**Kick-off: six-axis collaborative arm with a five-finger hand**

Builders of picking and packing cells want an arm that they can bolt to their own pedestals and run beside people. Most will use our hand on fruit and other soft goods; some will fit their own tools. We plan 1,000 a year. It is a premium product: function comes before price.

**Work**
- Carry 5 kg, tool included, at the tool face, 919 mm from the shoulder.
- Turn every arm joint at 150°/s or more.
- Turn at least 150° each way at the base and the three wrist joints, 120° each way from upright at the shoulder, and 120° each way from straight at the elbow.
- Repeat within ±0.05 mm.
- Hold 250 g of dry fruit between the fingertips, and close the hand within 2 s.
- Weigh at most 25 kg with the hand.

**People and surroundings**
- Feel contact and be led by hand; contact limits follow ISO/TS 15066.
- Keep 25 mm for a finger where links close on each other (ISO 13854).
- If power fails, drop neither arm nor fruit. One person must be able to free a trapped colleague with the drives dead.
- The arm meets IP54. The hand handles dry goods and needs no rating.

**Interfaces**
- Pedestal top: 200 mm across, four M8 threads and two 6 mm dowels on a 160 mm circle.
- Tool face: ISO 9409-1-50-4-M6.
- Control cabinet: 12-pin M23 connector, CAN FD, and separate 48 V supplies for drives (15 A), brakes (1 A) and logic (1 A). Its stop circuit cuts the first two. It takes no energy back.

**Making it**

We are a robot builder with a machine shop. We don't cut gears or wind motors. A few fitters assemble by hand, so a faulty joint must be found before it is inside an arm, and must be replaceable later.

---

## What 5 kg at full stretch asks of each joint

The main static case is the arm held out level. At the shoulder (J2) the load gives 5 × 9.81 × 0.91 = 44.6 N m. The links beyond it, estimated at 10.7 kg acting at 0.52 m, add 54.6 N m. J2 must hold about 99 N m.

At the elbow (J3) the load gives 49 N × 0.506 m = 25 N m, and the links about 18 more: 43 N m. With the wrist's sideways offset turned upright, the load's levers grow by 30 mm, and both joints need about 2 N m more.

The wrist is offset 136 mm sideways, so the forearm roll (J4) also carries weight. With the tool pointing across, the load's lever is √(136² + 103.5²) = 171 mm. That is 8.4 N m, plus 2.7 for the wrist: 11 N m.

J1 only accelerates. Load, links and geared-up rotor come to roughly 11 kg m²; reaching 180°/s in 0.3 s takes about 115 N m.

## Layout and drives

| Choice | Taken | Rejected, and why |
|---|---|---|
| Upper arm | Beside J1's axis, its middle 100 mm off | On the axis: an 84 mm forearm can't fold past an 80 mm upper arm in the same plane |
| Joint sizes | Three: 25, 20, 14 | Size 20 at J2: rated 56 N m against 99. Size 25 throughout: 1.9 kg more at each of J4–J6, about 41 N m more at J2, which uses up its 140 |
| Contact sensing | Torque sensor in each gear | Motor current: gear friction hides a light touch |
| Wiring | Through hollow joints | Outside loops: they need slack for 350° of travel and snag in a cell |
| Finger drive | One motor per finger, linked tip | A motor per hinge: a 34 mm motor doesn't fit a thumb phalanx with 32 mm between pins |

The link lengths are 403 mm for the upper arm, 400 mm for the forearm with a 50 mm rise and a 10 mm step outward at the elbow, 136 mm across the wrist and 103.5 mm to the tool face.

| Joint | Needs, N m | Rated / peak, N m | Brake at output, N m |
|---|---|---|---|
| J1 | 115, moving | 140 / 190 | 240 |
| J2 | 99 | 140 / 190 | 240 |
| J3 | 43 | 56 / 100 | 90 |
| J4 | 11 | 14 / 28 | 30 |
| J5 | about 6 | 14 / 28 | 30 |
| J6 | under 3 with a centred tool | 14 / 28 | 30 |

All gears are 100 to 1 strain wave units with their own output bearing. At 180°/s the motors turn at 3,000 rpm.

## A joint that is proven on the bench

Each joint is a cartridge: gear, frameless motor, brake, two encoders and drive board on one axis. Two small countersunk screws keep the motor housing on the gear, and two keep the output flange, so the cartridge runs before it enters a link. The gear's flange screws then hold both gear and housing in the link.

A steel tube, fixed to the output, carries the wires through the spinning rotor. A clip on the drive board and a rubber grip in the tube's mouth hold them, so only the length between twists.

One encoder reads the rotor and one the output. At 18 bits a step is 0.0014°, or 0.022 mm at 919 mm.

## Links that open where a fitter must reach

The shoulder, forearm and wrist have plastic covers on one side. The forearm's cover parts on a 20° slant, which lets a straight driver reach J4's screws. The elbow is a closed tube with a cap and a 56 mm hatch at J4's plugs.

The upper arm is two cast halves, dowelled and screwed into a closed tube. A single cored tube would hide the long wire run and its three clips.

The shoulder's leg carries J1's and J2's torques past its cover opening. The opening's corners are therefore rounded to 3 mm, and an inner bead thickens the wall there to 9 mm.

Greased rubber lips close the six turning seams. Foam under the plastic covers is squeezed by a third.

## Fingers that hold without power

Six 10 mm gear motors drive M3 lead screws: one per finger, two for the thumb. Each nut pushes a slotted crank 7 mm from the hinge, so 50 N gives at least 0.35 N m. A crossed link bends the tip along.

Since the tip turns with the thumb, the pad's effective lever is about 66 mm, and the thumb presses with 5 N. With friction of 0.5 on two sides that carries 5 N; the fruit weighs 2.5 N. The fine thread locks itself.

The knuckle guides the nut and takes its side load off the screw. The hand's cable plugs into the tool ring and crosses no arm joint.

## Pieces and processes at 1,000 a year

| Pieces | Material | Process and what it asks |
|---|---|---|
| Base, shoulder, elbow, forearm, wrist | A356 | Sand cast, milled at seats; draft, heavy rings that can be fed |
| Upper arm halves | A356 | Gravity die cast; all walls draw from one parting |
| Hand adapter | A356 | Investment cast, milled |
| Turntable, motor housings, tool ring and flange, forearm band | 6061-T6 | Turned; holes and flats milled or drilled |
| Rotor shafts, output flanges, encoder hubs | 7075-T6 | Turned; close fits in few settings |
| Palm frame, tip bones | 6061-T6 | Milled from solid; rounded inner corners |
| Knuckles, phalanges, thumb base | 7075-T6 | Milled, hard anodised for wear |
| Spindle nuts | Brass C360 | Turned |
| Finger links; cable tubes | Stainless 304 | Laser cut and reamed; sawn and ground |
| Base floor | 5052-H32 | Laser cut |
| Covers, hand shells | PC-ABS | Injection moulded; draft, screw bosses |
| Seam rings, fingertips | NBR | Moulded |
| Cover gaskets | Foam | Die cut |
| Circuit boards | FR4 | Etched, then reflowed |

Gears, motors, brakes, bearings, magnet rings, finger motors and connectors are bought.

## Stopping, braking and freeing someone

Drive, brake and logic supplies stay separate through the arm. A stop cuts drives, brakes and hand, while the controllers keep their positions. Feeding brakes and logic, but not the drives, lets the joints be released for hand movement, one at a time.

Since the cabinet takes no energy back, a chopper in the base burns it in 3.3 ohm from 53 V on: 53² / 3.3 = 850 W. The resistor has its own fuse, and a thermostat in the stop circuit.

## Assembly and service

Build and run in the six cartridges. Work outward from the base: cartridge, seal, next link on its output, then the next cartridge. Plug each wire bundle into the following board, then close the covers. The hand is built separately and goes on with three M6.

To replace a joint, open the covers on both sides of it, unplug it, take off the links beyond it and undo its flange screws. For J1 the base must first come off its pedestal, as its floor opens from below.

## Check against the brief

Three changes asked for below aren't in the model that follows yet, and they hold up its release: a stronger leg for the shoulder, softer brakes or a firmer grip, and overload protection for the fingers.

- **5 kg at 919 mm:** met statically; every joint's torque is within its rating. The tilting load on the gears' output bearings is still to be checked. J4 sets a limit: a 5 kg tool's centre may lie only about 80 mm ahead of the face.
- **Speed:** met by rating, 180°/s. Lifting at full reach, J2 has only 190 − 99 = 91 N m left to accelerate with, so it takes about 0.4 s to get there.
- **Travel:** met; ±175° at base and wrist, ±135° at the shoulder, 170° and 140° from straight at the elbow, less where the monitored stop below comes first. At the 120° asked for, even a wrist turned inward passes the shoulder's barrel with 403 × sin 60° − 50 − 64 − 136 − 41 = 58 mm.
- **Repeatability:** to be tested.
- **250 g of fruit:** met on paper with a factor of two while the arm is still; grip to be tested.
- **Closing time:** met; 11.7 mm at 8 mm/s takes 1.5 s.
- **Mass:** not shown yet; estimated at 20.7 kg. Cast walls may add 2 to 3 kg, which makes up to 23.7 kg. That leaves 1.3 kg for the wires and for the changes asked for below, whose masses must be worked out.
- **Contact and hand guiding:** to be tested.
- **25 mm for a finger:** met above the shoulder's flange and at the elbow, and by a monitored stop where links fold onto each other. The elbow's middle stands 10 mm out from J1's axis, so its neck passes the upper arm with about 61 + 10 − 43 = 28 mm; on the axis it would pass with 18. Folded fully forward, the forearm would pass the shoulder with at most 120 − 64 − 42 = 14 mm. The controller's monitored stop therefore keeps forearm, wrist and tool 25 mm from every link that they can fold onto, and from the base, which the wrist reaches when the arm leans over. Whoever fits another tool must enter its size.
- **Power failure:** met for an arm at rest, as each brake exceeds its static load; stopping a moving one can overload the shoulder's leg, as shown below. The finger screws lock, but fruit can slip if the arm is moving fast. J1's brake stops it with 240 / 11 = 22 rad/s², or 20 m/s² at the hand, and the fruit then pulls with at least 0.25 × √(20² + 9.81²) = 5.6 N against 5 N. The brakes must bite more softly, or the thumb press harder.
- **Freeing a person:** provided for at joints and fingers, even when the cabinet has no power; the force needed is to be tested, as the arm sinks under its own weight once the brakes are released. A release box comes with each arm and is kept on its charger beside it. It has a 48 V battery of 1 Ah and a labelled hold-to-run key for each joint, and plugs into the base socket in place of the cabinet's cable. Logic and one brake take 0.6 + 0.15 = 0.75 A, so it lasts an hour. Only one joint is released at a time, as holding up J2 alone takes 99 / 0.91 = 109 N at full stretch. The hand's self-locking fingers can't be freed by a brake. For them, the tool board feeds the hand from the logic supply while a button on the tool ring is held, and opens them one at a time. One finger motor and the hand board take 0.3 A at 12 V, which is under 0.1 A at 48 V.
- **IP54:** to be tested. The hand is open at its knuckles.
- **Pedestal and tool face:** met; the foot is 180 mm across with its holes on 160 mm, and the tool face has four M6 on 50 mm.
- **Cabinet:** met for brakes, 6 × 0.15 = 0.9 A, and logic, 0.6 A. The drives exceed their 15 A if J1 and J2 start together: (115 + 190) × 3.14 / 48 = 20 A before losses. The controller must cap their shared power; that cap and the braking resistor's mean heat are still to be worked out.
- **Volume:** the processes suit 1,000 a year.
- **Cost:** not costed.

Two weak spots remain. The fingers have no overload clutch: 70 × 7 / 78 = 6 N on a finger pad already brings its screw to peak force, so a collision can break an actuator; each finger's drive needs a slipping or sprung member. At J1's peak torque the shoulder's opening is estimated at 161 MPa, close to the cast alloy's yield; this needs a load test. J1's brake can even bring 161 × 240 / 190 = 203 MPa. The leg misses the strength for that, and must be made stronger round its opening. That adds weight, and the new stress must be worked out first, under both joints' torques and for fatigue: each start at 115 N m already brings 161 × 115 / 190 = 97 MPa.

design.py (build123d, millimetres) builds the pieces and their assembly, and ends with product, the parts list, where each made piece names the folder of its shop programs. Its other words: bodies: what moves as one, the first standing still; joins: how the copies of a body hold; joints: a tree, each at 0 in the pose drawn; stops: copies that meet at the end of a range; loops: pins that close a linkage; couples: gears, screws, belts and cables; order: each copy with the way it comes from, and how far; show: about six seconds of the product at work; stands: false if it is held, hung or bolted down; mounted: what a wall, door or bench holds; yearly: how many are made in a year; spec: the ratings, loads, sizes and flows of such a product; drives: what moves each axis; tools: tool points with their payload; harnesses: wires and cables with their ends, holds and runs, cut to length. Part 1 of 4:

FILE: design.py
"""Six-axis collaborative arm, 5 kg at 919 mm, with a six-motor right hand."""

import functools
import math
from bisect import bisect
from collections import defaultdict, namedtuple
from types import SimpleNamespace as Sizes

from build123d import *


# ---- Axes. In each link's frame the pitch axes lie along x, forward is -y and up is z.
SHOULDER_Z = 328  # foot to J2
UPPER_L, ELBOW_RISE, FORE_L, WRIST_X, TOOL_L = 403, 50, 400, 136, 103.5
ELBOW_X = 10  # from J1's axis to the elbow's middle, which keeps the neck over 25 from the upper arm (ISO 13854)
POSE = {"J1": 0, "J2": 20.5, "J3": -16, "J4": 17, "J5": -8, "J6": -24}
LIMITS = {"J1": (-175, 175), "J2": (-135, 135), "J3": (-230, 80), "J4": (-175, 175), "J5": (-175, 175), "J6": (-175, 175)}
SPEED, RATIO, PAYLOAD = 180, 100, 5

# ---- Links
WALL, LONG_WALL = 3.5, 4  # of castings and covers, and of the long castings
DRAFT = math.tan(math.radians(1.5))
SEAM, COVER_GAP, LEAD_IN = 1, 0.3, 0.5
EDGE_BREAK = 0.3  # on the cut edges that a hand meets
GATE_FLAT = 0.4  # on the rim of a sunk cover, where its gate's vestige clears the recess
FOAM, SILL_FOAM, SILL_GAP, GASKET_IN, GASKET_W = 1.5, 3, 2, 0.4, 3.1  # foam as cut, for a seam and for the gap at a cover's sill
J1_FACE, J2_FACE, J3_FACE, J4_FACE, J5_FACE, J6_FACE = 157, -51, -45, -222, 74, -64  # where each link ends
SEAT_T = 10  # the ring that a joint is screwed to
BASE_R, FOOT_D, FOOT_T, FOOT_PCD, FLOOR_D, FLOOR_T, FLOOR_Z = 64, 180, 14, 160, 146, 1.5, 4.5
FLOOR_REBATE = 134
INLET_Y, INLET_Z, INLET_THREAD, EARTH_AT = 70, 48, 20, (-28, 49, 24)
SHOULDER_R, SHOULDER_END, SHOULDER_EDGE, SHOULDER_SPLIT, SHOULDER_SILL = 64, 60, 38, 24, -68
SILL_ROUND, SILL_WALL, SILL_BEAD_R, SILL_BEAD_ARC = 3, 9, 80, 120  # the corners of the shoulder's opening are rounded, and a bead thickens the wall from one to the other
LEG_R, LEG_END, LEG_FLANGE_D, LEG_FLANGE_T, LEG_PCD, PLUG_D, PLUG_L = 50, -132, 142, 8, 130, 86, 4  # the leg's flange and its screws stay over 25 from the upper arm (ISO 13854)
UPPER_SPLIT, UPPER_FOOT_R, UPPER_FOOT_END, UPPER_HEAD_R, UPPER_HEAD_END = -100, 65, -147, 55.5, -141
UPPER_ROWS = [(-10, -136, -64, 56), (55, -140, -60, 55), (130, -140, -60, 47), (220, -140, -60, 42), (310, -139, -61, 43), (403, -135, -65, 48)]  # z, x from and to, half width
UPPER_DISC = 68, 0.6  # diameter and depth of the round recess on J3's axis
UPPER_RIBS, UPPER_DOWELS_AT, CLIP_SEAT = (123, 218, 309), (150, 282), -88
ELBOW_R, ELBOW_END, ELBOW_EDGE, ELBOW_SPLIT, ELBOW_CAP_D = 54.5, 58, 40, 46, 76
NECK_ROWS = [(-240, 42, 8, 92), (-205, 42, 8, 92), (-160, 42, 5, 90), (-110, 43, -4, 86), (-60, 43, -18, 76), (0, 41, -36, 58), (40, 39, -40, 42)]  # y, half width, z from and to
CREASE_Z, CREASE_END, CREASE_DEPTH = 48, -36, 0.8  # the line along each flank of the neck
HATCH_AT, HATCH_D = (30, -108, 41), 56  # a hand hole at J4's plugs
BAND_D, BAND_L = 84, 4.5
FORE_R, FORE_END, FORE_EDGE, FORE_SILL = 42, -61, 24, 72
FORE_SPLIT, FORE_SLANT = 8, 20  # the cover parts on a slant, so that a straight driver reaches J4's screws from the front
FORE_ROWS = [(0, -43, 38, 38), (60, -40, 38, 38), (120, -41, 41, 41), (160, -42, 42, 42), (200, -42, 42, 42)]  # y, x from and to, half height
WRIST_ROWS = [(-64, 40), (-25, 41), (20, 40), (70, 37), (100, 35)]  # z, radius
CAP_SPLIT, CAP_SLANT = 14.5, 42
CAP_TABS = [(45, -20), (-45, -20), (110, 19), (-110, 19)]  # angle and height of the cap's screws
CAP_CROWN = [(0, 71), (29, 71), (32, 69), (33, 66), (35, 65), (60, 40)]  # radius, z
CAP_FILLET = 4  # inside, round its ceiling
RING_D, RING_BORE, RING_END, RING_PORT_Z, RING_FLAT = 80, 64, 45, 34, 39  # in the frame of J6's output
BUTTON_AT, SOCKET_AT, PORT_THREAD, PORT_PITCH = (-108, 72), -43, 10, 0.75
FLANGE_T, FLANGE_PCD = 5, 72
FLANGE_PILOT_L, O_RING, O_RING_SEAT = 3.5, 1, 1.4  # the cord lies in a chamfer
TOOL_D, TOOL_PCD, TOOL_RECESS = 63, 50, 31.5  # ISO 9409-1-50-4-M6

# ---- Joints, all. In a joint's frame the gear's flange seats on z = 0 and its output looks up.
PILOT_L, EAR_T, BOARD_T, FLUTE_D, CLIP_PILLAR_L = 2, 2, 1.6, 6, 8
PILLARS_AT, BRAKE_LEAD, SENSOR_LEAD, LEAD_GROOVE = (60, 180, 300), -32, 225, 4
SLIP, BOND, RUN, TIGHT, PRESS = 0.03, 0.05, 0.08, 0.01, 0.04  # play of a pilot, a bonded seat and the brake's hexagon before hard anodising; a bearing's k5 seat; a press fit
HUB_STOP, HUB_SHOULDER, HUB_FACE, RING_SEAT, READ_AT = -4.5, 4, 8, 9.5, 14  # the encoders' heights over the brake, and the drive board's
READER_H, READ_GAP = 0.9, 0.5  # an encoder chip on the encoder board, and the air between it and its ring
RING_FACE = READ_AT - BOARD_T - READER_H - READ_GAP
READERS = {1.28: ("iC-MU", 5, 3.6), 1.5: ("iC-MU150", 5, 3.6), 2: ("iC-MU200", 7, 4)}  # for each pole width: the chip, its package's side, and the pitch of the two tracks
SEAL_ROOM, SEAL_L, SEAL_GROOVE = 3, 5.5, 2.5  # between a joint's flange and the skirt round it; length of the seal's track; both width and depth of the groove for the seal's foot
LARGE = dict(kind="large", coil=5, bearing=(25, 37, 7), bearing_no=6805, tube_bearing=(15, 21, 4), tube_bearing_no=6702, tube_bore=13, hexagon=22, tail=19,
             brake=54, rings=(20, 34, 42, 55), tracks=((1.28, 64), (1.5, 32)), readers_at=180, pilot=30, mount_t=8, flange_t=4, floor_t=6, dowel_l=12, keeper_l=12)
SMALL = dict(kind="small", coil=4, bearing=(15, 24, 5), bearing_no=6802, tube_bearing=(10, 15, 4), tube_bearing_no=6700, tube_bore=8.5, hexagon=13, tail=13,
             brake=38, rings=(15, 29, 30, 43), tracks=((2, 32), (1.28, 32)), readers_at=270, pilot=25, mount_t=3, flange_t=3, floor_t=5, dowel_l=10, keeper_l=8)


def joint_sizes(**given):
    """A joint's sizes, with the heights that follow from them."""
    s = Sizes(**given)
    s.sleeve, s.skirt = s.body + 4, s.od + 2 * SEAL_ROOM
    s.seal = (BAND_L if s.kind == "small" else 0) - s.mount_t
    s.face = s.out_z + s.flange_t
    s.hub_end = s.out_z + 1 - s.gear_l
    s.stack_top = s.hub_end - 1
    s.stack_end = s.stack_top - s.stack
    s.seat_end = s.hub_end + 4 - s.hub_l
    s.wall = s.stack_end - s.coil - 1
    s.back = s.wall - s.bearing[2] - 1.5
    s.brake_end = s.back - s.brake_l
    s.shaft_stop, s.shaft_end = s.brake_end - HUB_STOP, s.brake_end - HUB_SHOULDER + 0.3
    s.board, s.pillar_l = s.brake_end - READ_AT, s.brake_l + READ_AT - EAR_T
    s.tube, s.bore = (s.tube_bearing[0] - 0.02, s.tube_bore), s.tube_bearing[0] + 0.8
    s.roof = s.out_z + 1.5
    s.tube_top, s.tube_end = s.roof + s.tube_bearing[0], s.board - 1
    s.lead_r = s.stator / 2 - 3
    return s


# A joint is rated at the lower of its gear's average load (gear_nm) and its motor's torque x RATIO x 0.75. J2 holds about 100 N m at full load and reach.
SIZE_25 = joint_sizes(size=25, od=115, ft=9, pcd=102, n=12, m=4, screw_l=25, body=90, depth=27.5, out_z=21, out_d=76, out_pcd=57, out_n=12, out_m=4, out_l=16,
                      gear_l=55.5, gear_bore=29, shaft=35, hub=42, hub_pcd=35.5, hub_l=25, gear_nm=140, stator=85, air=63, rotor=51, stack=18, motor_nm=1.9, amps=12, gauge=18,
                      can=91, pillar_r=36, motor_lead=149, drive="Large", board_d=90, brake_l=18, brake_nm=2.4, rated=140, peak=190,
                      grams=(1448, 420, 200, 365, 150, 190, 32), **LARGE)
SIZE_20 = joint_sizes(size=20, od=95, ft=8, pcd=84, n=12, m=3, screw_l=25, body=74, depth=25.5, out_z=19, out_d=62, out_pcd=46, out_n=8, out_m=4, out_l=16,
                      gear_l=51.5, gear_bore=21, shaft=26, hub=34, hub_pcd=27.5, hub_l=16, gear_nm=64, stator=70, air=51, rotor=40, stack=10, motor_nm=0.75, amps=5.9, gauge=20,
                      can=76, pillar_r=32, motor_lead=156, drive="Medium", board_d=76, brake_l=13, brake_nm=0.9, rated=56, peak=100,
                      grams=(953, 276, 120, 192, 72, 150, 20), **LARGE)
SIZE_14 = joint_sizes(size=14, od=74, ft=7, pcd=64, n=8, m=3, screw_l=16, body=54, depth=26, out_z=19, out_d=45, out_pcd=34, out_n=8, out_m=3, out_l=12,
                      gear_l=52.5, gear_bore=14, shaft=18, hub=27, hub_pcd=20.5, hub_l=14, gear_nm=14, stator=50, air=35, rotor=26, stack=8, motor_nm=0.25, amps=2.4, gauge=22,
                      can=56, pillar_r=24.8, motor_lead=152, drive="Small", board_d=57.4, brake_l=13, brake_nm=0.3, rated=14, peak=28,
                      grams=(493, 142, 74, 83, 33, 75, 10), **SMALL)

# ---- Hand. In its frame x runs to the fingertips, y to the thumb's side and z out of the back.
ADAPTER_T, HAND_TILT, NECK_R, NECK_X = 9, 45, 20, 22
PALM_ROWS = [(NECK_X, 23, -20, 14), (34, 30, -21, 15), (50, 35, -20, 17), (72, 38, -17, 17), (92, 38, -15, 14), (110, 37, -13, 12)]  # x, half width, z from and to
PALM_WALL, PALM_FULLNESS, PALM_SPLIT = 1.8, 3.6, 1.25
ROOT_T, ROOT_Z, KEEL_Z, DECK_Z, BRIDGE_Z = 6, (-14, 10), -5.5, (1, 3.5), 9  # the palm frame's root wall, keel, deck for the board and bridge over the knuckles
FINGERS = {"index": (112, 25.5, 15), "middle": (112, 8.5, 12), "ring": (112, -8.5, 12), "little": (99, -25.5, 18)}
KNUCKLE_Z, FINGER_L, FINGER_W, FINGER_R, FINGER_BEND = 1.5, 46, 14, 6, 80
TIP_ROWS = [(7.5, 6.3), (14, 7.6), (21, 6.6), (25, 4), (26.5, 0)]  # along, radius
LUG_T, LINK_T, LINK_W, PLAY, PIN_D, PIN_PLAY = 8, 1.2, 3.2, 0.1, 2, 0.05
LEVER, LEVER_START, CRANK, BONE_L, BONE_H = 4.5, 38, 7, 20, 5
STROKE = 2 * CRANK * math.tan(math.radians(FINGER_BEND / 2))
ACTUATOR_D, ACTUATOR_L, ACTUATOR_NOSE, NOSE_THREAD, SPINDLE = 10, 34, -12.5, 5.5, 3
NUT, NUT_PLAY, NUT_EDGE, RAIL_T = 6, 0.08, 0.3, 1.8  # the barrel nut's guide and slots; its play before hard anodising, and its chamfer
KNUCKLE_FOOT, KNUCKLE_TOP, KNUCKLE_SLOT = -1, 4.5, LUG_T + 0.05  # a knuckle's foot, and the slot that aligns it
KNUCKLE_SCREWS, THUMB_SCREWS, KNUCKLE_TAIL = (-16.5, -28.5), (-9.5, -16.5), 3.5  # along a foot, and its length behind the last
THUMB_AT, THUMB_L, THUMB_LEAN, THUMB_SWING = (56, 24.5, -38.5), 32, 9, 70
SWING_AT, THUMB_BASE_T, THUMB_OFF = (41, THUMB_AT[1], -4), 18, 1  # the base's middle lies so far inboard of the thumb
FOOT_SCREWS, TIE_SCREWS, FOOT_DOWELS = ([(-y, z), (y, z)] for y, z in ((11.5, -9.5), (8.5, 6), (10, -1)))  # the frame on the adapter
TIE_L, TIE_SINK, WIRE_WAY = 25, 8, (-4, 14, 17)  # the upper screws come from behind, in counterbores; the way's z, diameter and depth
SHELL_SCREWS, HAND_PILLARS, HAND_PILLAR_L = [(90, 17), (82, -17), (32.5, -22)], [(32.5, -13), (49.5, 4.5)], 3
HAND_BOARD_X = 1.5  # the board's origin, from which its pillars count; its supply plug clears the root wall
HAND_PORT, HAND_PORT_LEAN = (11, 0, -17), 14

PITCH = {2: 0.4, 3: 0.5, 4: 0.7, 5: 0.8, 6: 1, NOSE_THREAD: 0.5, PORT_THREAD: PORT_PITCH, INLET_THREAD: 1.5}
CLEAR = {2: 2.4, 3: 3.4, 4: 4.5, 5: 5.5, 6: 6.6, 8: 9}
HEAD = {2: 3.8, 3: 5.5, 4: 7, 5: 8.5, 6: 10}

# ---- Frames
SHOULDER = Pos(0, 0, SHOULDER_Z) * Rot(0, 0, POSE["J1"])
UPPER = SHOULDER * Rot(POSE["J2"], 0, 0)
ELBOW = UPPER * Pos(ELBOW_X, 0, UPPER_L) * Rot(POSE["J3"], 0, 0)
FORE = ELBOW * Pos(0, -FORE_L, ELBOW_RISE) * Rot(0, POSE["J4"], 0)
WRIST = FORE * Pos(WRIST_X, 0, 0) * Rot(POSE["J5"], 0, 0)
X, Y, Z, FLIP = Vector(1, 0, 0), Vector(0, 1, 0), Vector(0, 0, 1), Rot(180, 0, 0)

# Each joint as it lies in the link that holds it (SEAT), and in the link that it turns (OUT)
J5_X, J6_Z = J5_FACE + SEAM - SIZE_14.face, J6_FACE - SEAM + SIZE_14.face
J1_Z, J2_X, J3_X, J4_Y = J1_FACE + SIZE_25.mount_t, J2_FACE - SIZE_25.mount_t, J3_FACE + SIZE_20.mount_t, J4_FACE - SIZE_14.mount_t
SEAT = {"J1": Plane((0, 0, J1_Z), Y, Z), "J2": Plane((J2_X, 0, 0), -Z, -X), "J3": Plane((J3_X, 0, UPPER_L), -Z, X),
        "J4": Plane((0, J4_Y, ELBOW_RISE), -Z, -Y), "J5": Plane((J5_X, 0, 0), Y, X), "J6": Plane((0, 0, J6_Z), -X, -Z)}
OUT = {"J2": SEAT["J2"], "J3": Plane((J3_X - ELBOW_X, 0, 0), -Z, X), "J4": Plane((0, FORE_L + J4_Y, 0), -Z, -Y), "J5": Plane((J5_X - WRIST_X, 0, 0), Y, X)}
TURNTABLE = Rot(0, 0, POSE["J1"]) * SEAT["J1"].location
TOOL = WRIST * Rot(0, 0, POSE["J6"]) * SEAT["J6"].location
TOOL_FACE, FORE_START = TOOL_L + J6_Z, FORE_L + J4_FACE - BAND_L - SEAM
LEG_SEAT = SHOULDER_Z + LEG_END - J1_Z
NECK = Plane(Pos(0, 0, ADAPTER_T) * FLIP * Rot(0, HAND_TILT, 0))  # the hand's frame on the adapter
ADAPTER = TOOL * Pos(0, 0, TOOL_FACE)
HAND = ADAPTER * NECK.location

# The planes on which the covers part from their links; a cover comes off along z, a slanted one along its joint's axis
SHOULDER_RIM, UPPER_RIM = Plane((SHOULDER_SPLIT, 0, 0), Z, X), Plane((UPPER_SPLIT, 0, 0), Z, -X)
ELBOW_RIM, HATCH_RIM = Plane((ELBOW_SPLIT, 0, 0), Y, X), Plane(HATCH_AT, Y, X)
FORE_RIM = Plane((FORE_SPLIT, 0, 0), Y.rotate(Axis.Z, FORE_SLANT), -X.rotate(Axis.Z, FORE_SLANT))
WRIST_RIM = Plane(Pos(0, 0, CAP_SPLIT) * Rot(0, CAP_SLANT, 0))


# ======== Features

Holes = namedtuple("Holes", "plane spots d depth kind blind sink", defaults=("drill", False, 0))  # kind: drill, ream or tap


def polar(r, angle):
    return r * math.cos(math.radians(angle)), r * math.sin(math.radians(angle))


def circle_of(pcd, count, start=None):
    """Spots on a bolt circle, astride the x axis unless a first angle is given."""
    return [polar(pcd / 2, (180 / count if start is None else start) + 360 * k / count) for k in range(count)]


def level(z, up=1):
    return Plane((0, 0, z), X, Z * up)


def radial(r, angle, z):
    """A plane that looks outward from the z axis."""
    return Plane((*polar(r, angle), z), Z, polar(1, angle))


def peg(plane, d, z0, z1, spot=(0, 0), taper=0.0):
    """A round boss or bore from z0 to z1, d across at z0; its radius grows by taper for each millimetre."""
    start = Plane(plane.from_local_coords((*spot, z0)), plane.x_dir, plane.z_dir * (z1 - z0))
    length = abs(z1 - z0)
    return Solid.make_cone(d / 2, d / 2 + taper * length, length, start) if taper else Solid.make_cylinder(d / 2, length, start)


def span(x=(-600, 600), y=(-600, 600), z=(-600, 600)):
    return Solid.make_box(x[1] - x[0], y[1] - y[0], z[1] - z[0], Plane((x[0], y[0], z[0])))


def prism(plane, corners, height, taper=0):
    """A polygon, extruded; a positive taper in degrees narrows it."""
    with BuildPart() as block:
        with BuildSketch(plane):
            Polygon(*corners, align=None)
        extrude(amount=height, dir=plane.z_dir, taper=taper)
    return block.part


def oblong(x0, x1, y0, y1):
    return [(x0, y0), (x1, y0), (x1, y1), (x0, y1)]


def turned(outside, inside=None):
    """A body of revolution about z from its outer and inner (diameter, z), both rising in z."""
    inside = inside or [(0, outside[0][1]), (0, outside[-1][1])]
    with BuildPart() as body:
        with BuildSketch(Plane.XZ):
            Polygon(*[(d / 2, z) for d, z in outside + inside[::-1]], align=None)
        revolve(axis=Axis.Z)
    return body.part


def sleeve(outer, inner, z0, z1):
    return turned([(outer, z0), (outer, z1)], [(inner, z0), (inner, z1)])


def bored(*patterns):
    """What hole patterns take away, with the countersinks and the drill's run beyond a blind thread."""
    cuts = []
    for h in patterns:
        outline = [(h.d, -h.depth - (0 if h.blind else 0.5))]
        if h.kind == "tap" and h.blind:
            outline = [(h.d - PITCH[h.d], -h.depth - 3 * PITCH[h.d]), (h.d - PITCH[h.d], -h.depth), *outline]
        outline += [(h.d, (h.d - h.sink) / 2), (h.sink + 1, 0.5)] if h.sink else [(h.d, 0.5)]
        drill = turned(outline)
        cuts += [h.plane.location * Pos(*spot) * drill for spot in h.spots]
    return cuts


def dimple(mark):
    """A zero mark, spotted with a drill's point."""
    tip = -mark.depth - 0.3 * mark.d
    return mark.plane.location * turned([(mark.d, -mark.depth), (mark.d, 0.5)], [(0, tip), (0, 0.5)])


# ======== Skins. A form gives a point's distance from a surface; a skin is lofted through its sections.

SECTION_POINTS = 48
ROUND = [polar(1, 360 * (k + 0.5) / SECTION_POINTS) for k in range(SECTION_POINTS)]


def between(rows, s):
    """The sizes at station s, on smooth curves through the rows."""
    s = min(max(s, rows[0][0]), rows[-1][0])
    k = min(bisect(rows, (s, math.inf)), len(rows) - 1)
    before, a, b, after = rows[max(k - 2, 0)], rows[k - 1], rows[k], rows[min(k + 1, len(rows) - 1)]
    step = b[0] - a[0]
    t = (s - a[0]) / step
    sizes = []
    for o, p, q, r in zip(before[1:], a[1:], b[1:], after[1:]):
        lean = (1 - t) * (q - o) / (b[0] - before[0]) - t * (r - p) / (after[0] - a[0])
        sizes.append(p + (q - p) * t * t * (3 - 2 * t) + step * t * (1 - t) * lean)
    return sizes


def drum(past_end, past_side, edge):
    """A barrel whose end and side meet in a radius."""
    a, b = past_end + edge, past_side + edge
    return math.hypot(max(a, 0), max(b, 0)) + min(max(a, b), 0) - edge


def oval(u, v, u0, u1, half):
    """An ellipse from u0 to u1, and half as wide to each side."""
    long = (u1 - u0) / 2
    p, q = (u - u0) / long - 1, v / half
    size = math.hypot(p, q)
    return (size - 1) * size / math.hypot(p / long, q / half) if size else -half


def blended(first, second, blend, seam):
    """Two forms with a fillet between them, which runs out toward the joint's seam at that x."""
    def normal(part, x, y, z, here):
        n = part(x + 0.01, y, z) - here, part(x, y + 0.01, z) - here, part(x, y, z + 0.01) - here
        length = math.hypot(*n) or 1
        return [c / length for c in n]

    def form(x, y, z):
        a, b = first(x, y, z), second(x, y, z)
        if abs(a - b) > 2.2 * blend:
            return min(a, b)
        alike = sum(m * n for m, n in zip(normal(first, x, y, z, a), normal(second, x, y, z, b)))
        width = blend * (1.15 - alike) * (1 - 0.65 * math.exp(-((x - seam) / 16) ** 2))
        return min(a, b) - max(width - abs(a - b), 0) ** 2 / (4 * width)
    return form


def reach(form, wall, eye, way):
    """Where a line from inside meets the surface that lies a wall under the form."""
    (x, y, z), (u, v, w), t = eye, way.normalized(), 30
    for _ in range(200):
        off = form(x + u * t, y + v * t, z + w * t) + wall
        t -= off
        if abs(off) < 1e-7:
            break
    return Vector(x + u * t, y + v * t, z + w * t)


def lofted(sections):
    """One fair surface through closed sections, shut at both ends."""
    def faired(before, these, after):
        return [tuple((p + 2 * q + r) / 4 for p, q, r in zip(*three)) for three in zip(before, these, after)]

    rings = []
    for section in sections:
        middle = sum(section, Vector()) / SECTION_POINTS
        ring = [tuple(middle + (p - middle) / math.cos(math.pi / SECTION_POINTS) ** 4) for p in section]
        for _ in range(2):
            ring = faired(ring[-1:] + ring, ring, ring[1:] + ring[:1])
        rings.append(ring + ring[:1])
    for _ in range(3):
        rings = [rings[0], *map(faired, rings, rings[1:], rings[2:]), rings[-1]]
    side = Face.make_surface_from_array_of_points(rings, tol=0.08, min_deg=3, max_deg=3)
    ends = [Face(Wire([edge])) for edge in side.edges() if (edge @ 0 - edge @ 1).length < 0.001]
    return Solid(Shell([side, *ends]))


def stations(first, last, count, close):
    """Stations along a link, closer together near its corner at 0."""
    low, high = math.asinh(first / close), math.asinh(last / close)
    return [close * math.sinh(low + (high - low) * k / (count - 1)) for k in range(count)]


def bent_skin(form, wall, plane, along, ease, length=math.inf, start=0):
    """Sections square to a line that comes in along the plane's y, leaves along x and, after a length, turns back."""
    def spine(s):
        before, after, beyond = (ease * math.log1p(math.exp(t / ease)) for t in (-s, s, s - length))
        return plane.from_local_coords((after - beyond, before + beyond))

    sections = []
    for s in along:
        eye, halves = spine(s), []
        for way in (plane.z_dir, plane.z_dir.cross(spine(s + 0.01) - eye), plane.z_dir):
            a, b = reach(form, wall, eye, way), reach(form, wall, eye, -way)
            eye = (a + b) / 2
            halves.append((a - b) / 2)
        sections.append([reach(form, wall, eye, halves[1] * u + halves[2] * v) for u, v in ROUND[start:] + ROUND[:start]])
    return lofted(sections)


def shoulder_barrel(x, y, z):
    return drum(x - SHOULDER_END, math.hypot(y, z) - SHOULDER_R + max(x, 0) * DRAFT, SHOULDER_EDGE)


def shoulder_leg(x, y, z):
    return math.hypot(x, y, max(z + 20, 0)) - LEG_R


def upper_barrels(x, y, z):
    foot, head, lean = math.hypot(y, z), math.hypot(y, z - UPPER_L), abs(x - UPPER_SPLIT) * DRAFT
    return min(drum(UPPER_FOOT_END - x + foot ** 2 / 700, foot - UPPER_FOOT_R + lean, 28),
               drum(UPPER_HEAD_END - x + head ** 2 / 700, head - UPPER_HEAD_R + lean, 30))


def upper_tube(x, y, z):
    x0, x1, half = between(UPPER_ROWS, z)
    return drum(max(-z, z - UPPER_L) - 20, oval(x, y, x0, x1, half) + abs((x - UPPER_SPLIT) * y) * DRAFT / half, 36)


def elbow_barrel(x, y, z):
    return drum(x - ELBOW_END, math.hypot(y, z) - ELBOW_R + abs(x) * DRAFT, ELBOW_EDGE)


def elbow_neck(x, y, z):
    half, z0, z1 = between(NECK_ROWS, y)
    return drum(y - 42, oval(z, x, z0, z1, half), 38)


def fore_parting(y):
    return FORE_SPLIT - y * math.tan(math.radians(FORE_SLANT))


def fore_barrel(x, y, z):
    split = fore_parting(y)
    lean = max(split - x, (x - split) * J5_FACE / (J5_FACE - split)) * DRAFT
    return drum(FORE_END - x + (y * y + z * z) / 500, math.hypot(y, z) - FORE_R + lean, FORE_EDGE)


def fore_tube(x, y, z):
    x0, x1, half = between(FORE_ROWS, y)
    return drum(-y - 30, oval(x, z, x0, x1, half) + abs(x * z) * DRAFT / half * max(1 - y / FORE_START, 0), 35)


def wrist_barrel(x, y, z):
    return drum(z - WRIST_ROWS[-1][0], math.hypot(x, y) - between(WRIST_ROWS, z)[0], 26)


def wrist_stub(x, y, z):
    return math.hypot(max(x + 8, 0), y, z) - RING_D / 2 + max(x + WRIST_X - J5_FACE, 0) * DRAFT


SHOULDER_FORM = blended(shoulder_barrel, shoulder_leg, 18, J2_FACE)
UPPER_FORM = blended(upper_barrels, upper_tube, 32, J3_FACE)
ELBOW_FORM = blended(elbow_barrel, elbow_neck, 18, J3_FACE - ELBOW_X)
FORE_FORM = blended(fore_barrel, fore_tube, 22, J5_FACE)
WRIST_FORM = blended(wrist_barrel, wrist_stub, 20, J5_FACE - WRIST_X)


@functools.cache
def shoulder_skin(wall=0):
    return bent_skin(SHOULDER_FORM, wall, Plane((0, 0, 0), -Z, Y), stations(-75, 166, 72, 90), 50)


@functools.cache
def upper_skin(wall=0):
    half = stations(-70, UPPER_L / 2, 70, 200)
    return bent_skin(UPPER_FORM, wall, Plane((UPPER_SPLIT, 0, 0), Z, Y), half + [UPPER_L - s for s in half[-2::-1]], 48, UPPER_L, 6)


@functools.cache
def elbow_skin(wall=0):
    return bent_skin(ELBOW_FORM, wall, Plane((0, 0, 20), -Y, -Z), stations(-70, 240, 80, 200), 48)


@functools.cache
def fore_skin(wall=0):
    return bent_skin(FORE_FORM, wall, Plane((0, 0, 0), Y, -Z), stations(-95, 190, 90, 100), 38)


@functools.cache
def wrist_skin(wall=0):
    """Its sections are cones about the middle, which open from the J5 stub and close on the J6 barrel."""
    sections = []
    for t in (k / 88 for k in range(89)):
        (c, s), (along, out) = polar(1, 90 * t), polar(1, 28 + 124 * t)
        ways = [Vector(-c, 0, s) * along + Vector(-s * u, v, -c * u) * out for u, v in ROUND]
        sections.append([reach(WRIST_FORM, wall, Vector(), way) for way in ways])
    return lofted(sections)


# ======== What the links share. With stock, these give the casting before it is machined.

PRINT_L = 22  # how far a cored opening runs on outside its link


def seat_ring(plane, s):
    return peg(plane, s.od + 14, -s.mount_t - SEAT_T, 45, taper=DRAFT)


def seat_bore(plane, s, stock=0, sunk=False):
    """The bore in which a joint's motor housing centres; a sunk joint has a counterbore for its gear."""
    d, top = s.sleeve - 2 * stock, stock - s.mount_t
    outline = [(d, -s.mount_t - SEAT_T - 1)] + ([(d, top)] if stock else [(d, top - LEAD_IN), (d + 2 * LEAD_IN, top)])
    mouth = s.od + 1 - 2 * stock
    outline += [(mouth, top), (mouth, s.face + PRINT_L)] if sunk else [(outline[-1][0], PRINT_L)]
    return plane.location * turned(outline)


def seal_groove(plane, s):
    return plane.location * sleeve(s.od + 2 * SEAL_GROOVE, s.od, s.seal - SEAL_GROOVE, s.seal + 1)


def seat_holes(plane, s, sunk=False):
    return Holes(plane.offset(-s.mount_t), circle_of(s.pcd, s.n), s.m, 7 if sunk else SEAT_T, "tap", sunk)


def head_stock(plane, s, stock):
    """What is faced off a link's floor under the heads of its screws."""
    floor = s.face + s.floor_t
    return [peg(plane, s.out_pcd + HEAD[s.out_m] + 1, floor, floor + stock, taper=-0.5)] if stock else []


def output_cup(plane, s, stock=0):
    return sum(head_stock(plane, s, stock), peg(plane, s.od + 11, s.face + s.floor_t, -30, taper=DRAFT))


def output_bore(plane, s, stock=0, skirt=True):
    """The pilot on a joint's output flange, and the skirt that covers its gear and runs on its seal."""
    d, face = s.pilot - 2 * stock, s.face - stock
    outline = ([(d, face)] if stock else [(d + 2 * LEAD_IN, face), (d, face + LEAD_IN)]) + [(d, s.face + s.floor_t + 3)]
    if not skirt:
        return plane.location * turned([(outline[0][0], face - PRINT_L), *outline])
    floor = s.face - 1
    pad = [] if stock else [(s.out_d + 2, floor), (s.out_d + 2, face)]
    end, step = s.seal + SEAM, -PRINT_L if stock else s.seal + SEAL_L + 1
    track = [] if stock else [(s.skirt + 2, end - LEAD_IN), (s.skirt, end + LEAD_IN), (s.skirt, step)]
    return plane.location * turned([*track, (s.od + 2 + 2 * DRAFT * (floor - step), step), (s.od + 2, floor), *pad, *outline])


def output_holes(plane, s):
    """Screws and dowel of a link on an output, as seen from the joint."""
    face = Plane(plane.from_local_coords((0, 0, s.face)), plane.x_dir, -plane.z_dir)
    return [Holes(face, circle_of(s.out_pcd, s.out_n), CLEAR[s.out_m], s.floor_t), Holes(face, [(s.out_pcd / 2, 0)], s.out_m, s.floor_t, "ream")]


def cover_screws(rim, spots, angles, m, grip, foot=SEAM):
    return Sizes(rim=rim, spots=spots, angles=angles, m=m, grip=grip, foot=foot, holes=Holes(rim, spots, m, 2 * m + 2, "tap", True))


def rim_screws(form, rim, rays, m, inset, grip, foot=SEAM):
    """Screws along a cover's edge; each ray is a station on the rim's x and an outward angle."""
    spots = []
    for station, angle in rays:
        way = rim.from_local_coords(polar(1, angle)) - rim.origin
        spot = rim.to_local_coords(reach(form, 0, rim.from_local_coords((station, 0)), way) - way * inset)
        spots.append((round(spot.X, 1), round(spot.Y, 1)))
    return cover_screws(rim, spots, [angle for _, angle in rays], m, grip, foot)


def fore_screws(y, rays, grip):
    """The feet of the forearm's cover stand in spot faces in the slanted rim."""
    return rim_screws(FORE_FORM, Plane((round(fore_parting(y) + 1.3, 1), 0, 0), Y, -X), rays, 3, 4.5, grip, 3.8)


def both_sides(*rays):
    return [(station, side * angle) for station, angle in rays for side in (1, -1)]


SHOULDER_SCREWS = rim_screws(SHOULDER_FORM, SHOULDER_RIM, both_sides((0, 45), (0, 93), (-42, 100)), 3, 5, 4)
UPPER_SCREWS = rim_screws(UPPER_FORM, UPPER_RIM, both_sides((0, 160), (0, 105), *((z, 90) for z in UPPER_RIBS), (UPPER_L, 117), (UPPER_L, 17)), 4, 5.5, 8)
ELBOW_SCREWS = rim_screws(ELBOW_FORM, ELBOW_RIM, [(0, 0), *both_sides((0, 110))], 3, 9, 2)
UPPER_DOWELS = rim_screws(UPPER_FORM, UPPER_RIM, both_sides(*((z, 90) for z in UPPER_DOWELS_AT)), 3, 5, 0)  # in bosses like those of M3 screws
HATCH_SCREWS = cover_screws(HATCH_RIM, circle_of(HATCH_D - 9, 2), (90, 270), 3, 2)
FORE_SCREWS = fore_screws(4.5 - FORE_R, [(0, 180)], 28), fore_screws(FORE_SILL - 17, both_sides((FORE_SILL - 17, 90)), 6)


def rim_bosses(screws, length=14, rise=3):
    return [peg(screws.rim, 2 * screws.m + 3, rise, -length, spot, DRAFT) for spot in screws.spots]


def cover_bosses(screws):
    return [peg(screws.rim, HEAD[screws.m] + 6, -2, 84, spot, DRAFT) for spot in screws.spots]


def cover_recesses(screws, cored):
    """A groove down a cover's side for each screw head, and the cored hole under it."""
    with BuildPart() as groove:
        with BuildSketch(level(screws.grip)):
            SlotCenterPoint((8, 0), (0, 0), HEAD[screws.m] + 1)
        extrude(amount=62, taper=-1)
        if cored:
            add(peg(Plane.XY, CLEAR[screws.m], SEAM, screws.grip + 1, taper=min(DRAFT, 0.25 / screws.grip)))
    return [screws.rim.location * Pos(*spot) * Rot(0, 0, angle) * groove.part for spot, angle in zip(screws.spots, screws.angles)]


def cover_feet(screws):
    """A cover stands on a foot under each screw, which sets the squeeze of its gasket."""
    return [screws.rim.location * Pos(*spot) * sleeve(HEAD[screws.m], CLEAR[screws.m], 0, screws.foot) for spot in screws.spots]


def zone(rim, x0, x1, half, height, lift=SEAM, opening=False):
    """The part of a skin that is cover, or the opening for it; the lift of an opening is its stock."""
    gap = SILL_GAP - 1.7 * lift if opening else 0
    return prism(rim.offset(lift), oblong(x0 - gap, x1 + gap, -half, half), height)


def sill(rim, x, way):
    """The face of a link at which its cover ends, looking along the rim's x or against it."""
    return Plane(rim.from_local_coords((x - way * SILL_GAP, 0)), rim.z_dir, rim.x_dir * way)


shoulder_zone = functools.partial(zone, SHOULDER_RIM, SHOULDER_SILL, 70, 70, 42)
upper_zone = functools.partial(zone, UPPER_RIM, -80, UPPER_L + 70, 80, 60)
SHOULDER_STEP = sill(SHOULDER_RIM, SHOULDER_SILL, 1)
FORE_STEP = Plane((fore_parting(FORE_SILL + SILL_GAP / 2), FORE_SILL + SILL_GAP, 0), -X, -Y)


def fore_zone(lift=SEAM, opening=False):
    return prism(FORE_RIM.offset(lift), oblong(-70, 110, -48, 48), 90) & span(y=(-99, FORE_SILL + (SILL_GAP - 1.7 * lift) * opening))


def round_zone(rim, d, lift=SEAM, opening=False):
    if opening:
        return peg(rim, d + 2 * (COVER_GAP - lift), lift, 20)
    return peg(rim, d, lift, 20, taper=-DRAFT) & prism(rim.offset(lift), oblong(GATE_FLAT - d / 2, d, -d, d), 20, 1.5)


elbow_zone, hatch_zone = functools.partial(round_zone, ELBOW_RIM, ELBOW_CAP_D), functools.partial(round_zone, HATCH_RIM, HATCH_D)


def wrist_zone(lift=SEAM):
    return prism(WRIST_RIM.offset(lift), oblong(-90, 62, -46, 46), 90)


def cover_parts(skin, within, *screws, wall=WALL, cored=True):
    """A cover's outside with its recesses, and the room in it."""
    recesses, bosses = [cut for row in screws for cut in cover_recesses(row, cored)], [boss for row in screws for boss in cover_bosses(row)]
    return (skin() & within).cut(*recesses), skin(wall).cut(*bosses)


def shell(outside, room, *screws):
    with BuildPart() as cover:
        add(outside)
        add(room, mode=Mode.SUBTRACT)
        for row in screws:
            add(cover_feet(row))
    return cover.part


def outline_on(skin, plane, gap=SEAM):
    """A skin's outline half way across the gap over a plane, laid flat."""
    middle = plane.offset(gap / 2)
    return middle.to_local_coords(section(skin(), middle)).face().outer_wire()


def inside_of(outline, by):
    steps = [k / 160 for k in range(160)]
    points = [outline @ t + Z.cross(outline % t) * by for t in steps]
    return Face(Wire([Edge.make_spline([p for p in points if outline.distance_to(p) > 0.98 * by], periodic=True)]))


def gasket(outline, x=(-600, 600), y=(-600, 600), screws=None, foam=FOAM, width=GASKET_W):
    """A foam band along an outline, within those bounds. It passes inboard of the cover's feet."""
    with BuildPart() as band:
        for deep, mode in ((0, Mode.ADD), (width, Mode.SUBTRACT)):
            with BuildSketch():
                add(inside_of(outline, GASKET_IN + deep))
                if screws:
                    with Locations(*map(Location, screws.spots, screws.angles)):
                        SlotCenterPoint((8, 0), (0, 0), HEAD[screws.m] + 0.2 + 2 * deep, mode=Mode.SUBTRACT)
            extrude(amount=foam, mode=mode)
        add(span(x, y), mode=Mode.INTERSECT)
    return band.part


def sill_gasket(skin, step):
    return gasket(outline_on(skin, step, SILL_GAP), (SEAM, 99), foam=SILL_FOAM)


# ======== Base and turntable

UNDERSIDE, INLET = level(0, -1), Plane((0, INLET_Y, INLET_Z), Z, Y)
FLOOR_SCREWS = circle_of(FLOOR_D - 7, 4, 0)
BASE_HOLES = [Holes(UNDERSIDE, circle_of(FOOT_PCD, 4), CLEAR[8], FOOT_T), Holes(UNDERSIDE, circle_of(FOOT_PCD, 2, 0), 6, FOOT_T, "ream"),
              Holes(level(FLOOR_Z, -1), FLOOR_SCREWS, 3, 5.5, "tap", True), Holes(level(EARTH_AT[2], -1), [(EARTH_AT[0], -EARTH_AT[1])], 4, 10, "tap", True)]
INLET_HOLE = Holes(INLET, [(0, 0)], INLET_THREAD, 11, "tap")


def base_outside(stock=0):
    root, top = BASE_R + 3.5, J1_FACE + stock
    with BuildPart() as column:
        with BuildSketch(Plane.XZ) as half:
            Polygon((0, -stock), (FOOT_D / 2, -stock), (FOOT_D / 2 - 0.5, FOOT_T), (root, FOOT_T), (BASE_R, top), (0, top), align=None)
            fillet(half.vertices().filter_by_position(Axis.Y, FOOT_T - 1, FOOT_T + 1), 4)
        revolve(axis=Axis.Z)
        add(prism(level(FOOT_T - 1), oblong(-18, 18, 50, INLET_Y + 3), INLET_Z + 6, 2))  # pad for the socket
        if not stock:
            add(span((-25, 25), (INLET_Y, INLET_Y + 6), (FOOT_T + 10, 90)), mode=Mode.SUBTRACT)
    return column.part


def base_hollow():
    under = J1_FACE - SEAT_T
    with BuildPart() as room:
        add(peg(Plane.XY, 2 * BASE_R - 8, under, -1, taper=0.023))
        fillet(room.edges().group_by(Axis.Z)[-1], 4)
        add(prism(Plane(EARTH_AT, EARTH_AT[:2], Z), oblong(-5, 9, -4.5, 4.5), under, -1), mode=Mode.SUBTRACT)  # rib for the earth screw
    return room.part


def make_base():
    with BuildPart() as base:
        add(base_outside())
        add([base_hollow(), seat_bore(SEAT["J1"], SIZE_25), peg(Plane.XY, FLOOR_D + 1, 0, FLOOR_Z), peg(Plane.XY, FLOOR_REBATE, 0, FLOOR_Z + SEAM)], mode=Mode.SUBTRACT)
        add([seal_groove(SEAT["J1"], SIZE_25), *bored(seat_holes(SEAT["J1"], SIZE_25), INLET_HOLE, *BASE_HOLES)], mode=Mode.SUBTRACT)
    return base.part


# On the floor stand the base board, the braking resistor and its thermostat; all are screwed from below.
BASE_BOARD, BASE_BOARD_Y, SPACER_L, RESISTOR_Y = (76, 48), 8, 10, -42
RESISTOR_PADS = (-24, -18), (24, -18)
BASE_PILLARS = [(x * (BASE_BOARD[0] / 2 - 4), y * (BASE_BOARD[1] / 2 - 4)) for x in (-1, 1) for y in (-1, 1)]
RESISTOR, RESISTOR_FEET, RESISTOR_FOOT_T, RESISTOR_TAG = (49, 14, 15), [(19.85, 10.7), (-19.85, -10.7)], 2.5, (34, 8)  # the 50 W case; a tag's reach and height
BIMETAL_THERMOSTAT_CAP = 17  # cap's brim
BIMETAL_THERMOSTAT_CAP_H = 4.5  # top of the cap's collar
BIMETAL_THERMOSTAT_BODY = 15  # body diameter
BIMETAL_THERMOSTAT_BODY_H = 11  # top of the body
BIMETAL_THERMOSTAT_TOP = 20  # top of the tabs
BIMETAL_THERMOSTAT_TAB = 6.3  # tab width
BIMETAL_THERMOSTAT_TAB_T = 0.8  # tab thickness
BIMETAL_THERMOSTAT_PITCH = 24  # between the screws
BIMETAL_THERMOSTAT_HOLE = 3.4  # screw hole
BIMETAL_THERMOSTAT_LONG = 32  # length over the bracket
THERMOSTAT_XY, THERMOSTAT_EAR_TOP, THERMOSTAT_TABS = (-4, -24.7), 0.7, 12  # the last is between the tabs
THERMOSTAT_EARS = [(side * BIMETAL_THERMOSTAT_PITCH / 2, 0) for side in (1, -1)]
FLOOR_MOUNTS = ([(x, -y - BASE_BOARD_Y) for x, y in BASE_PILLARS],  # seen from below
                [(x, -y - RESISTOR_Y) for x, y in RESISTOR_FEET] + [(x + THERMOSTAT_XY[0], -y - THERMOSTAT_XY[1]) for x, y in THERMOSTAT_EARS])


def make_base_board():
    with BuildPart() as board:
        with BuildSketch():
            RectangleRounded(*BASE_BOARD, 3)
            with Locations(*BASE_PILLARS):
                Circle(1.6, mode=Mode.SUBTRACT)
            with Locations(*RESISTOR_PADS):
                Circle(1.1, mode=Mode.SUBTRACT)
        extrude(amount=BOARD_T)
    return board.part


def make_base_floor():
    with BuildPart() as floor:
        with BuildSketch():
            Circle(FLOOR_D / 2)
            with Locations(*FLOOR_SCREWS, *FLOOR_MOUNTS[0], *FLOOR_MOUNTS[1]):
                Circle(CLEAR[3] / 2, mode=Mode.SUBTRACT)
        extrude(amount=FLOOR_T)
    return floor.part


def make_floor_gasket():
    return sleeve(FLOOR_REBATE - 0.5, FLOOR_REBATE - 7.5, 0, FOAM)


LEG_ANGLES, LEG_DOWEL, SINK_M3 = [side + a for side in (0, 180) for a in (-30, -10, 10, 30)], 90, 6.7  # a driver passes both ends of the barrel
LEG_HOLES = [Holes(level(LEG_END, -1), [polar(LEG_PCD / 2, -a) for a in LEG_ANGLES], CLEAR[5], LEG_FLANGE_T + 2),
             Holes(level(LEG_END, -1), [polar(LEG_PCD / 2, -LEG_DOWEL)], 6 + SLIP, LEG_FLANGE_T + 2, "ream")]
PLUG_HOLES = [Holes(level(LEG_SEAT), [polar(LEG_PCD / 2, a - 90) for a in LEG_ANGLES], 5, 10, "tap", True),
              Holes(level(LEG_SEAT), [polar(LEG_PCD / 2, LEG_DOWEL - 90)], 6 + SLIP, 9, "ream", True)]


def turntable_profile():
    s, foot, plug, top = SIZE_25, SIZE_25.seal + SEAM, PLUG_D - SLIP, LEG_SEAT + PLUG_L
    heads, brim = s.ft + s.m + 1.5, LEG_SEAT - 13
    outside = [(2 * (BASE_R - EDGE_BREAK), foot), (2 * BASE_R, foot + EDGE_BREAK), (2 * BASE_R, brim - 4), (LEG_FLANGE_D, brim), (LEG_FLANGE_D, LEG_SEAT - EDGE_BREAK),
               (LEG_FLANGE_D - 2 * EDGE_BREAK, LEG_SEAT), (plug, LEG_SEAT), (plug, top - LEAD_IN), (plug - 1, top)]
    inside = [(s.skirt + 1, foot), (s.skirt, foot + LEAD_IN), (s.skirt, heads), (s.od, s.face), (s.pilot + 1, s.face), (s.pilot, s.face + LEAD_IN),
              (s.pilot, s.face + s.floor_t), (PLUG_D - 8, s.face + s.floor_t), (PLUG_D - 8, top)]
    return outside, inside


def make_turntable():
    with BuildPart() as table:
        add(turned(*turntable_profile()))
        add(bored(*output_holes(Plane.XY, SIZE_25), *PLUG_HOLES), mode=Mode.SUBTRACT)
    return table.part


# ======== Shoulder

LEG_TOP, LEG_BORE_L, LEG_EDGE = LEG_END + LEG_FLANGE_T, 13, 3


def leg_flange():
    with BuildPart() as flange:
        add(turned([(LEG_FLANGE_D, LEG_END - 3), (LEG_FLANGE_D, LEG_TOP + 0.8), (2 * LEG_R - 4, LEG_TOP + 4)]))
        fillet(flange.edges().filter_by(GeomType.CIRCLE).sort_by(Axis.Z)[1], LEG_EDGE)
    return flange.part


def shoulder_outside():
    """The flange is milled flat under its screws, beyond both ends of the barrel."""
    lands = span(x=(-199, J2_FACE), z=(LEG_TOP, 99)), span(x=(-J2_FACE, 99), z=(LEG_TOP, LEG_TOP + 10))
    return ((shoulder_skin() + leg_flange()) & span(z=(LEG_END, 99))).cut(*lands)


def sill_bead():
    """Inside the leg; beyond the opening's corners it runs out straight into the wall."""
    with BuildPart() as bead:
        with BuildSketch(Plane.XZ.rotated((0, 0, -SILL_BEAD_ARC / 2))):
            with Locations((LEG_R - SILL_WALL + SILL_BEAD_R, SHOULDER_SILL)):
                Circle(SILL_BEAD_R)
        revolve(axis=Axis.Z, revolution_arc=SILL_BEAD_ARC)
        extrude(bead.faces().filter_by(GeomType.PLANE), LEG_R)
    return bead.part


def shoulder_opening(stock):
    with BuildPart() as opening:
        add(shoulder_zone(stock, opening=True))
        fillet(opening.edges().filter_by(Axis.Y).group_by(Axis.Z)[0].sort_by(Axis.X)[0], SILL_ROUND)
    return opening.part


def shoulder_hollow(stock=0):
    d, top = PLUG_D - 2 * stock, LEG_END + LEG_BORE_L
    mouth = [(d, LEG_END - PRINT_L)] if stock else [(d + 2, LEG_END - LEAD_IN), (d, LEG_END + LEAD_IN)]
    webs = [prism(SHOULDER_RIM.offset(-13), oblong(x - 4, x + 4, *sorted((y, 1.4 * y))), 15) for x, y in sorted(SHOULDER_SCREWS.spots)[:2]]  # tie the lowest bosses to the leg
    with BuildPart() as room:
        add(shoulder_skin(WALL) & span(x=(J2_FACE + WALL, 99), z=(top, 99)))
        add([seat_ring(SEAT["J2"], SIZE_25), *rim_bosses(SHOULDER_SCREWS), *webs, sill_bead()], mode=Mode.SUBTRACT)
        add([seat_bore(SEAT["J2"], SIZE_25, stock), turned([*mouth, (d, top + 1)]), shoulder_opening(stock)])
    return room.part


def make_shoulder():
    with BuildPart() as link:
        add(shoulder_outside())
        add([shoulder_hollow(), seal_groove(SEAT["J2"], SIZE_25)], mode=Mode.SUBTRACT)
        add(bored(seat_holes(SEAT["J2"], SIZE_25), SHOULDER_SCREWS.holes, *LEG_HOLES), mode=Mode.SUBTRACT)
    return link.part


def make_shoulder_cover():
    return shell(*cover_parts(shoulder_skin, shoulder_zone(), SHOULDER_SCREWS), SHOULDER_SCREWS)


def make_shoulder_gasket():
    """Its ends press into the opening's round corners, where they meet the sill's gasket."""
    return gasket(outline_on(shoulder_skin, SHOULDER_RIM), (SHOULDER_SILL - SILL_GAP / 2, 99), screws=SHOULDER_SCREWS)


def make_shoulder_sill_gasket():
    return sill_gasket(shoulder_skin, SHOULDER_STEP)


# ======== Upper arm: two cast halves, dowelled and screwed face to face into a closed tube

CLIP_ARM = 8  # P-clip: screw to cable
CLIP_HOLES = Holes(Plane((CLIP_SEAT, 0, 0), Z, -X), [(z, CLIP_ARM) for z in UPPER_RIBS], 3, 7, "tap", True)
FIXTURE_HOLES = Holes(OUT["J2"].offset(SIZE_25.face + SIZE_25.floor_t), circle_of(98, 4), CLEAR[6], SIZE_25.floor_t + 1)  # for machining
SHELL_HOLES = Holes(UPPER_RIM.offset(UPPER_SCREWS.grip), UPPER_SCREWS.spots, CLEAR[UPPER_SCREWS.m], UPPER_SCREWS.grip)
DOWEL_HOLES = Holes(UPPER_RIM, UPPER_DOWELS.spots, 4 + SLIP, 7, "ream", True)
SHELL_DOWEL_HOLES = DOWEL_HOLES._replace(plane=Plane(UPPER_RIM.origin, Z, X))

def upper_outside(stock=0):
    return (upper_skin() & span(x=(UPPER_SPLIT - stock, J3_FACE + stock))).cut(span(x=(J2_FACE - SEAM + stock, 0), z=(-99, 150)))


def upper_room(stock=0):
    ribs = [prism(Plane((UPPER_SPLIT + 14, 0, z), Y, X), oblong(-60, 60, -1.5, 1.5), 30, -1.5) for z in UPPER_RIBS]
    posts = [prism(Plane((CLIP_SEAT - stock, CLIP_ARM, z), Y, X), oblong(-3.5, 3.5, -3, 3), 32, -1.5) for z in UPPER_RIBS]
    with BuildPart() as room:
        add(upper_skin(LONG_WALL) & span(x=(UPPER_SPLIT - 1, J2_FACE - WALL)))
        add([output_cup(OUT["J2"], SIZE_25, stock), seat_ring(SEAT["J3"], SIZE_20), *ribs, *posts], mode=Mode.SUBTRACT)
        add(rim_bosses(UPPER_SCREWS, 50) + rim_bosses(UPPER_DOWELS, 50), mode=Mode.SUBTRACT)
    return room.part


def make_upper_arm():
    with BuildPart() as link:
        add(upper_outside())
        add([upper_room(), output_bore(OUT["J2"], SIZE_25), seat_bore(SEAT["J3"], SIZE_20), seal_groove(SEAT["J3"], SIZE_20)], mode=Mode.SUBTRACT)
        add(bored(*output_holes(OUT["J2"], SIZE_25), seat_holes(SEAT["J3"], SIZE_20), UPPER_SCREWS.holes, DOWEL_HOLES, CLIP_HOLES, FIXTURE_HOLES), mode=Mode.SUBTRACT)
    return link.part


def upper_shell_parts(lift=0):
    outside, room = cover_parts(upper_skin, upper_zone(lift), UPPER_SCREWS, wall=LONG_WALL, cored=False)
    recess = peg(UPPER_RIM, UPPER_DISC[0], 25, 60, (UPPER_L, 0), DRAFT) - Pos(UPPER_DISC[1], 0, 0) * upper_skin()
    return outside - recess, room.cut(*cover_bosses(UPPER_DOWELS))


def upper_land():
    """The face on which the halves meet; the rebate round it shows as the seam."""
    return inside_of(outline_on(upper_skin, UPPER_RIM), SEAM)


def make_upper_arm_shell():
    outside, room = upper_shell_parts(SEAM)
    with BuildPart() as half:
        add(outside)
        extrude(UPPER_RIM.location * upper_land(), SEAM, UPPER_RIM.z_dir)
        add(room, mode=Mode.SUBTRACT)
        add(bored(SHELL_HOLES, SHELL_DOWEL_HOLES), mode=Mode.SUBTRACT)
    return half.part


# ======== Elbow: a closed tube from J3 to J4

def elbow_creases():
    with BuildPart() as creases:
        add(span((-60, 60), (J4_FACE - 5, CREASE_END), (CREASE_Z, CREASE_Z + SEAM)))
        extrude(Pos(0, 0, CREASE_Z) * inside_of(outline_on(elbow_skin, level(CREASE_Z)), CREASE_DEPTH), SEAM, Z, mode=Mode.SUBTRACT)
    return creases.part


def elbow_outside():
    return (elbow_skin() & span(x=(J3_FACE - ELBOW_X + SEAM, 99), y=(J4_FACE, 99))) - elbow_creases()


def elbow_hollow(stock=0):
    rims = [ELBOW_RIM.location * sleeve(110, ELBOW_CAP_D - 10, -3, 4), HATCH_RIM.location * sleeve(HATCH_D + 8, HATCH_D - 10, -3, 14)]
    with BuildPart() as room:
        add(elbow_skin(LONG_WALL) & span(x=(J3_FACE - ELBOW_X + WALL, 99), y=(J4_FACE + SEAT_T, 99)))
        add([output_cup(OUT["J3"], SIZE_20, stock), *rims, *rim_bosses(ELBOW_SCREWS, 11), *rim_bosses(HATCH_SCREWS, 11)], mode=Mode.SUBTRACT)
        add([elbow_zone(stock, opening=True), hatch_zone(stock, opening=True), output_bore(OUT["J3"], SIZE_20, stock), seat_bore(SEAT["J4"], SIZE_14, stock)])
    return room.part


def make_elbow():
    with BuildPart() as link:
        add(elbow_outside())
        add(elbow_hollow(), mode=Mode.SUBTRACT)
        add(bored(*output_holes(OUT["J3"], SIZE_20), seat_holes(SEAT["J4"], SIZE_14), ELBOW_SCREWS.holes, HATCH_SCREWS.holes), mode=Mode.SUBTRACT)
    return link.part


def make_elbow_cap():
    return shell(*cover_parts(elbow_skin, elbow_zone(), ELBOW_SCREWS), ELBOW_SCREWS)


def make_elbow_cap_gasket():
    return gasket(Wire.make_circle(ELBOW_CAP_D / 2), screws=ELBOW_SCREWS)


def hatch_parts():
    outside, room = cover_parts(elbow_skin, hatch_zone(), HATCH_SCREWS)
    return outside, room & peg(HATCH_RIM, HATCH_D - 2 * WALL, 0, 20, taper=-DRAFT)


def make_elbow_hatch():
    return shell(*hatch_parts(), HATCH_SCREWS)


def make_elbow_hatch_gasket():
    return gasket(Wire.make_circle(HATCH_D / 2), screws=HATCH_SCREWS)


BAND_MARK = Holes(radial(BAND_D / 2, -104, BAND_L / 2), [(0, 0)], 2, 0.5, blind=True)  # J4's zero


def band_profile():
    """Its counterbore and the gear's flange make the groove for the seal's foot."""
    bore, groove, floor = SIZE_14.od + 0.2, SIZE_14.od + 2 * SEAL_GROOVE, BAND_L - SEAL_GROOVE
    return [(BAND_D, 0), (BAND_D, BAND_L)], [(bore, 0), (bore, floor), (groove, floor), (groove, BAND_L)]


def make_forearm_band():
    with BuildPart() as band:
        add(turned(*band_profile()))
        add(dimple(BAND_MARK), mode=Mode.SUBTRACT)
    return band.part


# ======== Forearm

FOOT_FACE_D = 6


def fore_outside(stock=0):
    return fore_skin() & span(x=(-99, J5_FACE + stock), y=(-99, FORE_START + stock))


def fore_hollow(stock=0):
    floor = OUT["J4"].origin.Y - SIZE_14.face - SIZE_14.floor_t
    with BuildPart() as room:
        add(fore_skin(WALL) & span(x=(-99, J5_X - SIZE_14.mount_t - SEAT_T), y=(-99, floor)))
        add([boss for row in FORE_SCREWS for boss in rim_bosses(row, rise=5)] + head_stock(OUT["J4"], SIZE_14, stock), mode=Mode.SUBTRACT)
        add([fore_zone(stock, opening=True), output_bore(OUT["J4"], SIZE_14, stock), seat_bore(SEAT["J5"], SIZE_14, stock, sunk=True)])
    return room.part


def make_forearm():
    with BuildPart() as link:
        add(fore_outside())
        add(fore_hollow(), mode=Mode.SUBTRACT)
        add(bored(*output_holes(OUT["J4"], SIZE_14), seat_holes(SEAT["J5"], SIZE_14, sunk=True), *[row.holes for row in FORE_SCREWS]), mode=Mode.SUBTRACT)
        add([peg(row.rim, FOOT_FACE_D, 0, 4, spot) for row in FORE_SCREWS for spot in row.spots], mode=Mode.SUBTRACT)
    return link.part


def make_forearm_cover():
    return shell(*cover_parts(fore_skin, fore_zone(), *FORE_SCREWS), *FORE_SCREWS)


def make_forearm_gasket():
    stretch = 1 / math.cos(math.radians(FORE_SLANT))
    feet = cover_screws(FORE_RIM, [(x * stretch, y) for row in FORE_SCREWS for x, y in row.spots], [a for row in FORE_SCREWS for a in row.angles], 3, 0)
    return gasket(outline_on(fore_skin, FORE_RIM), (-99, (FORE_SILL + SILL_GAP) * stretch), screws=feet)


def make_forearm_sill_gasket():
    return sill_gasket(fore_skin, FORE_STEP)


# ======== Wrist

# The cap stands on four tabs, each in a milled seat inside the rim and screwed to it
TAB_UNDER, TAB_HALF, TAB_SEAT, INSERT = 2.4, 4.5, (20, 24), (4, 3)  # a seat's depth under the head; its width and arc; the insert's hole and length
TABS = [(round((reach(WRIST_FORM, 0, Z * z, Vector(polar(1, a))) - Z * z).length - 0.3 - TAB_UNDER, 1), a, z) for a, z in CAP_TABS]
CAP_HEADS = [radial(*tab).offset(TAB_UNDER) for tab in TABS]
CAP_HOLES = [Holes(head.offset(1.5), [(0, 0)], CLEAR[3], 7.5, sink=SINK_M3 + 3) for head in CAP_HEADS]
TAB_HOLES = [Holes(radial(*tab).offset(-0.2), [(0, 0)], *INSERT) for tab in TABS]
WRIST_MARK = Holes(radial(40.7, -134, -41), [(0, 0)], 3, 0.5, blind=True)  # J6's zero
